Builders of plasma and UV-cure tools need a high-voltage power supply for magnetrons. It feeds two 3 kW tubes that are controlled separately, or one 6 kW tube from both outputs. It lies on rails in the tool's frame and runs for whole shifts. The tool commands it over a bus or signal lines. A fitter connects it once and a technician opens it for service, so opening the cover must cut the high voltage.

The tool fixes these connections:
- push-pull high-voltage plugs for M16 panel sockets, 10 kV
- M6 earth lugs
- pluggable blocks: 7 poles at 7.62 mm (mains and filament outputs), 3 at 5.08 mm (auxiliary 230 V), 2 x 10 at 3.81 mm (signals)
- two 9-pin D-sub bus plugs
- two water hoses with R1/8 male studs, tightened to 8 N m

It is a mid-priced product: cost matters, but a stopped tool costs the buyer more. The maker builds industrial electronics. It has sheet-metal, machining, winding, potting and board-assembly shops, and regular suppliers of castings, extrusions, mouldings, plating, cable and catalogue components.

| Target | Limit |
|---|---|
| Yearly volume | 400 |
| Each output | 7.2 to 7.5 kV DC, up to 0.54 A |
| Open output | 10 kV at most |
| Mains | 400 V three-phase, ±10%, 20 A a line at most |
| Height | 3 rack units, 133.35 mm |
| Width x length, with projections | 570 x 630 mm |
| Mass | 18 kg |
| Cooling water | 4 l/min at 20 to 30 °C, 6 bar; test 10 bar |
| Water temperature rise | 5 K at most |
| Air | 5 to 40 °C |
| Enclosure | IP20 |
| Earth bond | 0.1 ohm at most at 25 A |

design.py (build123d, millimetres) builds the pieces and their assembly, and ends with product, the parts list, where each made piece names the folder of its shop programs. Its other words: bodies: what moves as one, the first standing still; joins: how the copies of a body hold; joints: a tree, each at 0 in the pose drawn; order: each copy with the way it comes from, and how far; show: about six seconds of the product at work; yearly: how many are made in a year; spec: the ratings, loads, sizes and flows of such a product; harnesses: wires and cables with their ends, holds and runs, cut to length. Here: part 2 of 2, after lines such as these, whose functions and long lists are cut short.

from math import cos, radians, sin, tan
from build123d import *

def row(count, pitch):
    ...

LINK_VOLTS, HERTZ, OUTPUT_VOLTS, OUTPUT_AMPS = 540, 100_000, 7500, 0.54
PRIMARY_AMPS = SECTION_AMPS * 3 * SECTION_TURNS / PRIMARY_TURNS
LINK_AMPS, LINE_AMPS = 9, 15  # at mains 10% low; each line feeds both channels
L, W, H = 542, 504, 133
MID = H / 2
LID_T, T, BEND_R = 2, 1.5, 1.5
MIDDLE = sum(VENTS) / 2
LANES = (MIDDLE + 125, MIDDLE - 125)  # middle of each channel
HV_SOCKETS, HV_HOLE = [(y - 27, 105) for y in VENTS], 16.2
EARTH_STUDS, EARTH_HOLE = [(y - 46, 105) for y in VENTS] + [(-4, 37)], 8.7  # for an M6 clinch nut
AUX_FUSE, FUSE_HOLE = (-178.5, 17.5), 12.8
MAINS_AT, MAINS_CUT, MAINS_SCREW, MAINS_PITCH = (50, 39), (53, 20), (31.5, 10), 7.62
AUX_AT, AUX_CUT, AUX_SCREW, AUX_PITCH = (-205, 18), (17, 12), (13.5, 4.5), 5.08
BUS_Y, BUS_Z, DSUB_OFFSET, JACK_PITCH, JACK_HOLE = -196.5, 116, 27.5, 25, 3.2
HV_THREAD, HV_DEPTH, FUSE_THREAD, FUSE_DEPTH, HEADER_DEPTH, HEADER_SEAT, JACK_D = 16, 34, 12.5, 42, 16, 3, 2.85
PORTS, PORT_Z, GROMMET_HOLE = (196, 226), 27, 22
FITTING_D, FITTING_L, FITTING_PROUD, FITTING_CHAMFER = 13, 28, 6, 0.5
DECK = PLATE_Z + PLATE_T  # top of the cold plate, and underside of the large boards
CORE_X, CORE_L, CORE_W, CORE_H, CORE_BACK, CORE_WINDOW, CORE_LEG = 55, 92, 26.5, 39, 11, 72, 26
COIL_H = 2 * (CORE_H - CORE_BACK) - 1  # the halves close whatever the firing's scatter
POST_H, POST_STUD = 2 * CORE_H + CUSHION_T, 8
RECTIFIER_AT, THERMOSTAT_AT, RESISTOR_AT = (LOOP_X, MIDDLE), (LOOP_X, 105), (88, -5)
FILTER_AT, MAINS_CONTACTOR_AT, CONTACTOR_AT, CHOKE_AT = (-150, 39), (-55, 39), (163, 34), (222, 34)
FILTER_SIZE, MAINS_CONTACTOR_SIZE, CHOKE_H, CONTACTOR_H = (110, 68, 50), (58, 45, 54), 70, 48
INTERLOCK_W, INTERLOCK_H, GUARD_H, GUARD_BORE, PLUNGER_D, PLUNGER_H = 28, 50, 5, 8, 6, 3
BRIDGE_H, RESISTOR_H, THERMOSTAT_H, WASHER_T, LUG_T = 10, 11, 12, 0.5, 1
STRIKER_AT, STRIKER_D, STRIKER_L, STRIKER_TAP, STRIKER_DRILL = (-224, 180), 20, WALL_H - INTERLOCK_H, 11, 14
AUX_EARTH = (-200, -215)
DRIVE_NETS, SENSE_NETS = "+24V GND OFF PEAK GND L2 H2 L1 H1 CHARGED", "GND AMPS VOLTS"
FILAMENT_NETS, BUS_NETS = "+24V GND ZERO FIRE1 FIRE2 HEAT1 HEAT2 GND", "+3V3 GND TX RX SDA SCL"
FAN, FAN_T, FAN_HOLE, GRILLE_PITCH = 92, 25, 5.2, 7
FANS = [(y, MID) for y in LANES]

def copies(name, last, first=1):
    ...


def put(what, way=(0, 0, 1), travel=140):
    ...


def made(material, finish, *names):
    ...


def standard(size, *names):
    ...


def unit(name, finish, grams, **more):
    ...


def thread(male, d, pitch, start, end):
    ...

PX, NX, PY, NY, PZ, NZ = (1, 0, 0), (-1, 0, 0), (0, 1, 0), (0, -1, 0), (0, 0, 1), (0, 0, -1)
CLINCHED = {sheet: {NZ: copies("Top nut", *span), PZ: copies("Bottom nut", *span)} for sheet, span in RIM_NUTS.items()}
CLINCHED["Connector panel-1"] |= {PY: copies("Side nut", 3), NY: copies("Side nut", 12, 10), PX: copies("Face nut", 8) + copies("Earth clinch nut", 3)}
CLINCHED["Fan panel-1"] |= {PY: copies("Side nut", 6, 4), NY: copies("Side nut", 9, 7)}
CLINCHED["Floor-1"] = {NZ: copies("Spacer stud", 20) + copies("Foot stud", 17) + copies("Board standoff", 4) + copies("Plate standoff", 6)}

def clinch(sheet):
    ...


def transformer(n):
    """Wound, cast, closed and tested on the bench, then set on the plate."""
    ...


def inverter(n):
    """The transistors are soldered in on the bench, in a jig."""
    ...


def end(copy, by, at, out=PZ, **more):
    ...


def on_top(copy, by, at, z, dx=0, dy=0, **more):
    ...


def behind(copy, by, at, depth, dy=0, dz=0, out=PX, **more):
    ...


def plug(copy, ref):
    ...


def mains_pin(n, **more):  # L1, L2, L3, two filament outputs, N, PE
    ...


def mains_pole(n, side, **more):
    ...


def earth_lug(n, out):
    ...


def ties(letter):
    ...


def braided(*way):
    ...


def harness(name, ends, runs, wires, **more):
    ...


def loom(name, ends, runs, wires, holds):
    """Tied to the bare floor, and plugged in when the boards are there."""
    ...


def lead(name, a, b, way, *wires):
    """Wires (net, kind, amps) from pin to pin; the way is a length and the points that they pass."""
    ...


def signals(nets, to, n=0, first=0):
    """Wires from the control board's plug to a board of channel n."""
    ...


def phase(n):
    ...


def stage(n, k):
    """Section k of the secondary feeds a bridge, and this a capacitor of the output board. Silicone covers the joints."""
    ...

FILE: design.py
def channel(n):
    y, side = LANES[n - 1], 3 - 2 * n
    bridge, output = f"Inverter board-{n}", f"Output board-{n}"
    return [
        lead(f"Link {n}", on_top("Link choke-1", "ferrule", CHOKE_AT, CHOKE_TOP, 0, 23 * side, pitch=8, row=PX), plug(bridge, "J1"),
             [155 - 10 * side, (CHOKE_AT[0], CHOKE_AT[1] + 70 * side, 110)], ("FEED", f"{POWER} red", LINK_AMPS), ("DC-", f"{POWER} black", LINK_AMPS)),
        lead(f"Primary lead {n}", on_top(f"Coil jacket-{n}", "lead", (CORE_X, y), DECK + CORE_BACK + COIL_H, 17, pitch=7.5, row=NY), plug(bridge, "J2"),
             [130, (110, y, 115)], *[(net, "4 mm2 PTFE white", PRIMARY_AMPS) for net in ("SW2", "PRI")]),  # the primary's own tails, from where they leave the resin
        *stage(n, 0), *stage(n, 1), *stage(n, 2),
        lead(f"Cathode lead {n}", plug(output, "J7"), behind(f"HV socket-{n}", "solder", HV_SOCKETS[n - 1], HV_DEPTH),
             [142, (-170, y - 22, 85)], ("HV", f"{HIGH} red", OUTPUT_AMPS)),
        lead(f"Anode return {n}", plug(output, "J8"), earth_lug(n, NZ),
             [220, (-135, y + 62, 60), (-165, y + 35, 72), (-240, EARTH_STUDS[n - 1][0] + 8, 70)], ("GND", "0.75 mm2 600 V black", OUTPUT_AMPS)),
        lead(f"Fan lead {n}", end(f"Fan-{n}", "lead", (L / 2 - T - FAN_T, y + 43, MID + 30), NX), plug(bridge, "J5"),
             [105, (205, y + 25, 95)], ("+24V", "AWG24 red", 0.15), ("GND", "AWG24 black", 0.15))]


SPADE, HEAVY, POWER, LIGHT, HIGH = "spade 6.3", "6 mm2 600 V", "4 mm2 600 V", "0.75 mm2 600 V", "0.5 mm2 PTFE 15 kV"  # spade receptacles are fully insulated
PHASES, POLE_PITCH = {1: f"{POWER} brown", 2: f"{POWER} black", 3: f"{POWER} grey"}, 9
FILTER_TOP, CHOKE_TOP, CONTACTOR_TOP, BRIDGE_TOP = LID_T + FILTER_SIZE[2], LID_T + CHOKE_H, LID_T + CONTACTOR_H, DECK + BRIDGE_H
CONTROL, FILAMENT = "Control board-1", "Filament board-1"
AUXILIARY = [  # laid before the control board covers them
    lead("Auxiliary live", behind("Auxiliary header-1", "solder", AUX_AT, HEADER_DEPTH, AUX_PITCH),
         behind("Auxiliary fuse-1", SPADE, AUX_FUSE, FUSE_DEPTH, -4), [70, (-208, -196, 18)], ("L unfused", f"{LIGHT} brown", 1.2)),
    lead("Auxiliary earth", behind("Auxiliary header-1", "solder", AUX_AT, HEADER_DEPTH, -AUX_PITCH),
         end("Foot stud-17", "ring M4", (*AUX_EARTH, LID_T + WASHER_T), NX, row=PZ), [50], ("PE", f"{LIGHT} green-yellow")),
    harness("Auxiliary mains",
            {"board": plug(FILAMENT, "J1"), "fuse": behind("Auxiliary fuse-1", SPADE, AUX_FUSE, FUSE_DEPTH, 4),
             "header": behind("Auxiliary header-1", "solder", AUX_AT, HEADER_DEPTH)},
            [["fuse", 75, (-208, -158, 28), "board"], ["header", 160, (-195, -195, 18), (-200, -155, 30), "board"]],
            [["L", "fuse.1", "board.1", f"{LIGHT} brown", 1.2], ["N", "header.1", "board.2", f"{LIGHT} blue", 1.2]]),
]
HARNESSES = [
    *phase(1), *phase(2), *phase(3),
    lead("Earth", mains_pin(7), earth_lug(3, PZ), [80, (-235, 8, 58)], ("PE", f"{POWER} green-yellow")),
    lead("Filtered mains", on_top("Mains filter-1", "ferrule", FILTER_AT, FILTER_TOP, 35, pitch=12, row=NY), mains_pole(2, -1, pitch=POLE_PITCH, row=NY),
         [85, (-96, 42, 90)], *[(f"L{n} filtered", kind, LINE_AMPS) for n, kind in PHASES.items()]),
    lead("Switched mains", mains_pole(2, 1, pitch=POLE_PITCH, row=NY), on_top("Mains rectifier-1", SPADE, RECTIFIER_AT, BRIDGE_TOP, -10, pitch=9, row=NY),
         [150, (20, MIDDLE, 100)], *[(f"L{n} switched", kind, LINE_AMPS) for n, kind in PHASES.items()]),
    lead("Rectified plus", on_top("Mains rectifier-1", SPADE, RECTIFIER_AT, BRIDGE_TOP, 10, 9),
         on_top("Contactor-1", SPADE, CONTACTOR_AT, CONTACTOR_TOP, -9, 18), [88], ("RECT+", f"{HEAVY} red", 2 * LINK_AMPS)),
    lead("Switched plus", on_top("Contactor-1", SPADE, CONTACTOR_AT, CONTACTOR_TOP, 9, 18),
         on_top("Link choke-1", "ferrule", CHOKE_AT, CHOKE_TOP, 0, 6), [85], ("LINK+", f"{HEAVY} red", 2 * LINK_AMPS)),
    lead("Rectified minus", on_top("Mains rectifier-1", SPADE, RECTIFIER_AT, BRIDGE_TOP, 10, -9),
         on_top("Link choke-1", "ferrule", CHOKE_AT, CHOKE_TOP, 0, -6), [170, (160, 33, 105)], ("RECT-", f"{HEAVY} black", 2 * LINK_AMPS)),
    lead("Precharge", on_top("Precharge resistor-1", "lead", RESISTOR_AT, DECK + RESISTOR_H / 2, 17, out=PX, pitch=8, row=PY),
         on_top("Contactor-1", SPADE, CONTACTOR_AT, CONTACTOR_TOP, 0, -16, pitch=18, row=PX), [110, (140, 10, 85)],
         ("RECT+", f"{LIGHT} red", 0.1), ("LINK+", f"{LIGHT} red", 0.1)),
    *channel(1), *channel(2),
    *[wires | {"after": "Auxiliary earth washer-1"} for wires in AUXILIARY],
    lead("Filament feed", on_top("Mains filter-1", "ferrule", FILTER_AT, FILTER_TOP, -35, -21), mains_pole(4, 1),  # from the second clamp of L3's inlet
         [205, (-110, 14, 105)], ("L3 fused", PHASES[3], 1)),
    harness("Filament mains", {"board": plug(FILAMENT, "J3"), "pole": mains_pole(4, -1), "header": mains_pin(6)},
            [["pole", 230, (-110, 0, 80), (-190, -20, 50), "board"], ["header", 150, (-220, 20, 42), (-222, -40, 50), "board"]],
            [["PHASE", "pole.1", "board.1", PHASES[3], 1], ["NEUTRAL", "header.1", "board.2", f"{POWER} blue", 0.01]]),
    lead("Filament outputs", plug(FILAMENT, "J2"), mains_pin(4.5, pitch=MAINS_PITCH, row=NY), [145, (-212, -5, 52), (-211, 30, 42)],
         *[(f"FIL{n}", f"{LIGHT} black", 0.5) for n in (1, 2)]),
    harness("Filament control", {"control": plug(CONTROL, "J1"), "filament": plug(FILAMENT, "J4")},
            [["control", 65, "filament"]], signals(FILAMENT_NETS, "filament")),
    harness("Bus", {"control": plug(CONTROL, "J4"), "bus": plug("Bus board-1", "J3")}, [["control", 90, "bus"]], signals(BUS_NETS, "bus")),
    loom("Second drive", {"control": plug(CONTROL, "J3"), "drive": plug("Inverter board-2", "J4")},
         [braided("control", 145, (-128, -232, 55), (-122, -200, 15), "b1", 118, "b2", 123, "b3", 85, "b4", 92, "b5", 130, (187, 3, 30), (187, 0, 68), "drive")],
         signals(DRIVE_NETS, "drive", 2), ties("b")),
    loom("Main loom",
         {"control": plug(CONTROL, "J2"), "drive": plug("Inverter board-1", "J4"),
          "sense1": plug("Output board-1", "J9"), "sense2": plug("Output board-2", "J9"),
          "cover": on_top("Interlock switch-1", "solder", STRIKER_AT, 25, INTERLOCK_W / 2, out=PX, pitch=8, row=PY),
          "heat": on_top("Thermal switch-1", "solder", THERMOSTAT_AT, DECK + THERMOSTAT_H, pitch=8, row=PY),
          "coil": on_top("Mains contactor-1", "screw", MAINS_CONTACTOR_AT, 45, 0, MAINS_CONTACTOR_SIZE[1] / 2, out=PY, pitch=8, row=PX),
          "bypass": on_top("Contactor-1", "solder", CONTACTOR_AT, 35, 5, 26, out=PY, pitch=8, row=PX)},
         [braided("control", 145, (-147, -160, 68), (-147, -140, 20), "a1", 140, (-135, -62, 9), (-100, -32, 9), "a2", 68, "a3", 65, "a6", 97,
                  "a7", 97, "a8", 122, "a9", 148, (208, 238, 18), (208, 243, 45), (196, 238, 72), "drive"),
          ["a1", 110, (-150, -70, 15), (-148, -45, 55), "sense2"], ["a3", 55, "a4", 75, "a5", 90, (-150, 200, 50), "sense1"], ["a4", 125, (-180, 150, 20), "cover"],
          ["a3", 70, "coil"], ["a8", 200, (175, 80, 20), (155, 72, 65), "heat"], ["a8", 70, "bypass"]],
         [*signals(DRIVE_NETS, "drive", 1), *signals(SENSE_NETS, "sense1", 1, 10), *signals(SENSE_NETS, "sense2", 2, 13),
          *[[*wire, "AWG24 PTFE yellow", 0.25] for wire in (
              ("LOOP", "control.17", "cover.1"), ("COVERED", "cover.2", "heat.1"), ("SAFE", "heat.2", "bypass.1"), ("SAFE", "bypass.1", "coil.1"),
              ("SAFE", "coil.1", "control.18"), ("COIL", "coil.2", "control.19"), ("BYPASS", "bypass.2", "control.20"))]],
         ties("a")),
]

JACK_THREADS = [{"male": False, "d": JACK_D, "pitch": 0.635, "from": [x, 0, 0], "to": [x, 0, -6]} for x in row(2, JACK_PITCH)]
FAN_NAME, INTERLOCK_NAME = "axial fan 92 x 25, 24 V 3.6 W", "guarded plunger interlock switch 24 V 3 A"
product = {
    "name": "Magnetron power supply",
    "yearly": 400,
    "pieces": {
        **made("aluminium 5052-H32", "aluminium", "Floor", "Near wall", "Far wall", "Connector panel", "Fan panel", "Cover", "Core clamp"),
        **made("aluminium 6061-T6", "aluminium", "Cold plate"),
        **made("copper", "copper", "Water tube"),
        **made("brass C360", "brass", "Water fitting"),
        **made("brass C260", "brass", "Port bracket"),
        **made("PC V0", "black plastic", "Fuse cap"),
        **made("acetal (POM)", "white plastic", "Striker"),
        **made("ceramic ferrite MnZn", "dark grey plastic", "Core half"),
        **made("insulation winding", "#d8c9a0 plastic", "Former"),
        **made("copper winding", "copper", "Primary", "Secondary"),
        **made("G10 laminate", "#c9d2a4 plastic", "Bobbin"),
        **made("cast epoxy", "#8a3b24 plastic", "Coil jacket"),
        **made("FR4", "green plastic", "Inverter board", "Output board", "Control board", "Filament board", "Bus board"),
        **standard("CLINCH M3", "Top nut", "Bottom nut", "Side nut", "Face nut"),
        **standard("CLINCH M6", "Earth clinch nut"),
        **standard("ISO10642 M3x6", "Cover screw", "Floor screw", "Side screw"),
        **standard("ISO7045 M3x8", "Board screw", "Bridge screw", "Resistor screw", "Header screw"),
        **standard("ISO7045 M3x10", "Cap screw"),
        **standard("ISO7045 M3x12", "Transistor screw"),
        **standard("ISO10642 M3x12", "Striker screw"),
        **standard("ISO4762 M4x20", "Rectifier screw"),
        **standard("ISO4762 M4x25", "Plate screw"),
        **standard("ISO4762 M4x10", "Clamp screw"),  # set with thread locker
        **standard("ISO7045 M4x35", "Fan screw"),
        **standard("ISO10511 M4", "Fan nut"),
        **standard("DIN137 M3", "Transistor washer"),
        **standard("DIN137 M4", "Rectifier washer"),
        **standard("STUD M3x8", "Spacer stud"),
        **standard("STUD M4x10", "Foot stud"),
        **standard("STANDOFF M3x12", "Board standoff"),
        **standard("STANDOFF M4x22", "Plate standoff"),
        **standard("ISO4032 M4", "Foot nut", "Auxiliary earth nut"),  # foot nuts are set with thread locker
        **standard("ROD M6x45", "Earth stud"),  # the inner nut jams it in its clinch nut; the outer nut holds the user's lug only
        **standard("ISO7089 M6", "Earth washer"),
        **standard("ISO4032 M6", "Outer earth nut", "Inner earth nut", "Lug nut"),
        "Lock washer": unit("toothed lock washer DIN 6798 A 6.4", "zinc steel", 0.4),
        "Auxiliary earth washer": unit("toothed lock washer DIN 6798 A 4.3", "zinc steel", 0.13),
        "Spacer": unit("insulating spacer M3 x 35", "white plastic", 3, material="PA6-GF30 V0",
                       threads=[thread(False, 3, 0.5, 0, 8), thread(False, 3, 0.5, 35, 27)]),
        "Grommet": unit("grommet 13 x 22 x 29", "black rubber", 4, material="rubber EPDM"),
        "Clamp post": unit("hexagon spacer M4 x 80, male and female", "nickel", 28, material="brass C360",
                           threads=[thread(True, 4, 0.7, 0, -POST_STUD), thread(False, 4, 0.7, POST_H, POST_H - POST_STUD)]),
        "Core cushion": unit("silicone gap pad 92 x 20 x 2.5", "grey rubber", 5, material="silicone"),  # drawn squeezed by a fifth
        "Insulator": unit("alumina insulator for TO-247", "white plastic", 2, material="ceramic Al2O3"),
        "Transistor": unit("SiC MOSFET 1200 V 80 milliohm, TO-247", "black plastic", 6),
        "Mains rectifier": unit("three-phase bridge rectifier 1600 V 35 A", "black plastic", 20),
        "Precharge resistor": unit("self-limiting PTC charging resistor 100 ohm 600 V, with leads", "aluminium", 60),
        "HV bridge": unit("potted fast bridge rectifier 5 kV 1 A, base insulated for 15 kV", "black plastic", 45),
        "Thermal switch": unit("thermal cut-out 70 C, opens, M4 stud", "brass", 8, threads=[thread(True, 4, 0.7, 0, -6)]),
        "Mains filter": unit("three-phase mains filter 480 V 25 A, finger-safe clamps", "zinc steel", 900),
        "Link choke": unit("DC link choke 2 x 0.25 mH 25 A", "dark grey paint", 1100),
        "Mains contactor": unit("four-pole mini contactor 400 V 22 A AC-1, coil 24 V 2.6 W, finger-safe clamps", "grey plastic", 210),
        "Contactor": unit("DC contactor 900 V 30 A, coil 24 V 3 W", "black plastic", 180),  # bypasses the precharge resistor
        "Interlock switch": unit(INTERLOCK_NAME, "black plastic", 30),
        "Interlock plunger": unit(INTERLOCK_NAME, "white plastic", 0.12),  # drawn fixed, 1 mm into its 4 mm of overtravel
        "HV socket": unit("high-voltage panel socket 10 kV, M16 x 1", "nickel", 35, inside="black plastic", threads=[thread(True, HV_THREAD, 1, 0, -HV_DEPTH)]),
        "HV socket nut": unit("panel nut M16 x 1", "nickel", 3, threads=[thread(False, HV_THREAD, 1, 0, 3)]),
        "Line fuse": unit("panel fuse holder with fuse 6.3 x 32, 500 V 20 A", "black plastic", 14, threads=[thread(True, FUSE_THREAD, 1, 0, -FUSE_DEPTH)]),
        "Auxiliary fuse": unit("panel fuse holder with fuse 6.3 x 32, 250 V 2 A", "black plastic", 14, threads=[thread(True, FUSE_THREAD, 1, 0, -FUSE_DEPTH)]),
        "Holder nut": unit("panel nut 12.5 x 1", "black plastic", 1, threads=[thread(False, FUSE_THREAD, 1, 0, 3)]),
        "Mains header": unit("feed-through terminal header, 7 poles at 7.62, push-in behind, 400 V 20 A", "#3f8f62 plastic", 40),
        "Auxiliary header": unit("feed-through terminal header, 3 poles at 5.08, 250 V 12 A", "#4f9a70 plastic", 8),
        "Signal header": unit("two-level terminal header, 2 x 10 poles at 3.81", "#4f9a70 plastic", 16),
        "Bus plug": unit("D-sub 9 male, right-angled", "nickel", 9, inside="black plastic", threads=JACK_THREADS),
        "Bus socket": unit("D-sub 9 female, right-angled", "black plastic", 9, threads=JACK_THREADS),
        "Jack post": unit("D-sub jack post 4-40", "nickel", 1, threads=[thread(True, JACK_D, 0.635, 0, -6)]),
        "Address switch": unit("DIP switch, 8 piano keys", "black plastic", 2),
        "Fan": unit(FAN_NAME, "black plastic", 70, material="PBT-GF30 V0"),
        "Fan rotor": unit(FAN_NAME, "black plastic", 30),
    },
    "bodies": {"frame": [], "rotor 1": ["Fan rotor-1"], "rotor 2": ["Fan rotor-2"]},
    "joints": [{"name": f"fan {n}", "type": "hinge", "on": "frame", "moves": f"rotor {n}", "at": [L / 2 - T - FAN_T / 2, y, z], "axis": PX}
               for n, (y, z) in enumerate(FANS, 1)],
    "joins": [
        # Self-clinching parts: the sheet flows into a knurl and an undercut, which are drawn plain
        *[[part, sheet, "press"] for sheet, sets in CLINCHED.items() for parts in sets.values() for part in parts],
        *[[fitting, other, "solder"] for fitting in copies("Water fitting", 2) for other in ("Water tube-1", "Port bracket-1")],  # silver-brazed by torch, not soft-soldered
        ["Water tube-1", "Cold plate-1", "glue"],  # heat-conducting epoxy
        *[[f"Primary-{n}", f"Former-{n}", "linked"] for n in (1, 2)],  # wound on it
        *[[f"Secondary-{i + 1}", f"Bobbin-{i // 3 + 1}", "linked"] for i in range(6)],  # wound in its grooves
        *[[f"Coil jacket-{n}", insert, "overmould"] for n in (1, 2) for insert in (f"Former-{n}", f"Primary-{n}", f"Bobbin-{n}", *copies("Secondary", 3 * n, 3 * n - 2))],
        *[[f"Coil jacket-{n}", f"Core half-{n}", "glue"] for n in (1, 2)],  # silicone adhesive
        *[[f"Core half-{n}", "Cold plate-1", "glue"] for n in (1, 2)],  # heat-conducting silicone adhesive
        *[[f"Core half-{n}", f"Core half-{n + 2}", "glue"] for n in (1, 2)],  # a bead round the outer legs; the ground faces stay bare
        *[[f"Core cushion-{n}", f"Core half-{n + 2}", "glue"] for n in (1, 2)],  # self-adhesive
        *[[f"Transistor-{i + 1}", f"Inverter board-{i // 4 + 1}", "solder"] for i in range(8)],
        *[[part, "Bus board-1", "solder"] for part in ("Bus plug-1", "Bus socket-1", "Address switch-1")],
        ["Signal header-1", "Control board-1", "solder"],
    ],
    "order": [
        *clinch("Floor-1"),
        {"group": "cooler", "steps": [{"put": ["Water tube-1"]}, put("Port bracket-1", NY), put(copies("Water fitting", 2), NY), put("Cold plate-1")]},
        put("@cooler"), put(copies("Plate screw", 6)),
        put(["Mains filter-1", "Mains contactor-1", "Link choke-1", "Contactor-1"]), put(["Interlock switch-1", "Interlock plunger-1"]),
        put(copies("Foot nut", 16)), put(copies("Spacer", 20)),
        put(["Mains rectifier-1", "Precharge resistor-1", "Thermal switch-1"]), put("Rectifier washer-1"),
        put(["Rectifier screw-1", *copies("Resistor screw", 2)]),
        put(copies("HV bridge", 6)), put(copies("Bridge screw", 12)),
        put(copies("Clamp post", 4)), *transformer(1), *transformer(2), put(copies("Clamp screw", 4)),
        put(copies("Insulator", 8)), *inverter(1), *inverter(2), put([*copies("Output board", 2), "Filament board-1"]),
        put(copies("Board screw", 16) + copies("Board screw", 24, 21)), put(copies("Transistor washer", 8)), put(copies("Transistor screw", 8)),
        {"group": "front", "steps": [
            *clinch("Connector panel-1"),
            put([*copies("HV socket", 2), *copies("Line fuse", 3), "Auxiliary fuse-1", "Mains header-1", "Auxiliary header-1"], NX),
            put(copies("HV socket nut", 2) + copies("Holder nut", 4), PX), put(copies("Header screw", 4), NX),
            put(copies("Earth stud", 3), NX), put(copies("Inner earth nut", 3), PX),
            put(copies("Earth washer", 3), NX), put(copies("Outer earth nut", 3), NX)]},
        put("@front", NX), put(copies("Floor screw", 35, 25), NZ),
        put("Auxiliary earth washer-1"), put("Auxiliary earth nut-1"),
        {"group": "control", "steps": [{"put": ["Control board-1"]}, put("Signal header-1")]},
        {"put": ["@control"], "path": [[3, 0, 0], [17, 0, 17], [0, 0, 120]]}, put(copies("Board screw", 20, 17)),
        {"group": "bus", "steps": [{"put": ["Bus board-1"]}, put(["Bus plug-1", "Bus socket-1", "Address switch-1"])]},
        put("@bus", PX), put(copies("Jack post", 4), NX),
        {"group": "rear", "steps": [*clinch("Fan panel-1"), put(["Fan-1", "Fan rotor-1"], NX), put(["Fan-2", "Fan rotor-2"], NX),
                                    put(copies("Fan screw", 8), PX), put(copies("Fan nut", 8), NX)]},
        put("@rear", PX),
        {"group": "near", "steps": [*clinch("Near wall-1"), put(copies("Grommet", 2), NY)]}, put("@near", NY),
        {"group": "far", "steps": clinch("Far wall-1")}, put("@far", PY),
        put(copies("Side screw", 6), NY), put(copies("Side screw", 12, 7), PY), put(copies("Floor screw", 24) + copies("Floor screw", 46, 36), NZ),
        put(copies("Lock washer", 3), PX, 12), put(copies("Lug nut", 3), PX, 12),
        put("Fuse cap-1", NX), put(copies("Cap screw", 4), NX),
        {"group": "cover", "steps": [{"put": ["Cover-1"]}, put("Striker-1", NZ), put("Striker screw-1")]},
        put("@cover"), put(copies("Cover screw", 46)),
    ],
    "harnesses": HARNESSES,
    "show": [{"move": {"fan 1": 2160, "fan 2": 2160}, "seconds": 6, "steady": True}],
    "spec": {
        "size": [None, None, H],
        "volts": 400, "watts": 8600, "ip": 20, "bar": 6, "range_c": [5, 40],
        "wetted": ["Water tube-1", *copies("Water fitting", 2)], "meets": ["water"],
        "mates": [[f"Water fitting-{n}", "G1/8", [x, -W / 2 - FITTING_PROUD, PORT_Z], NY] for n, x in enumerate(PORTS, 1)],
        "flows": [{"of": "water", "bar": 6, "in": [PORTS[1], -W / 2, PORT_Z], "out": [PORTS[0], -W / 2, PORT_Z], "bore": 7}],
        "loads": [{"in": "Water tube-1", "bar": 10}],
    },
}
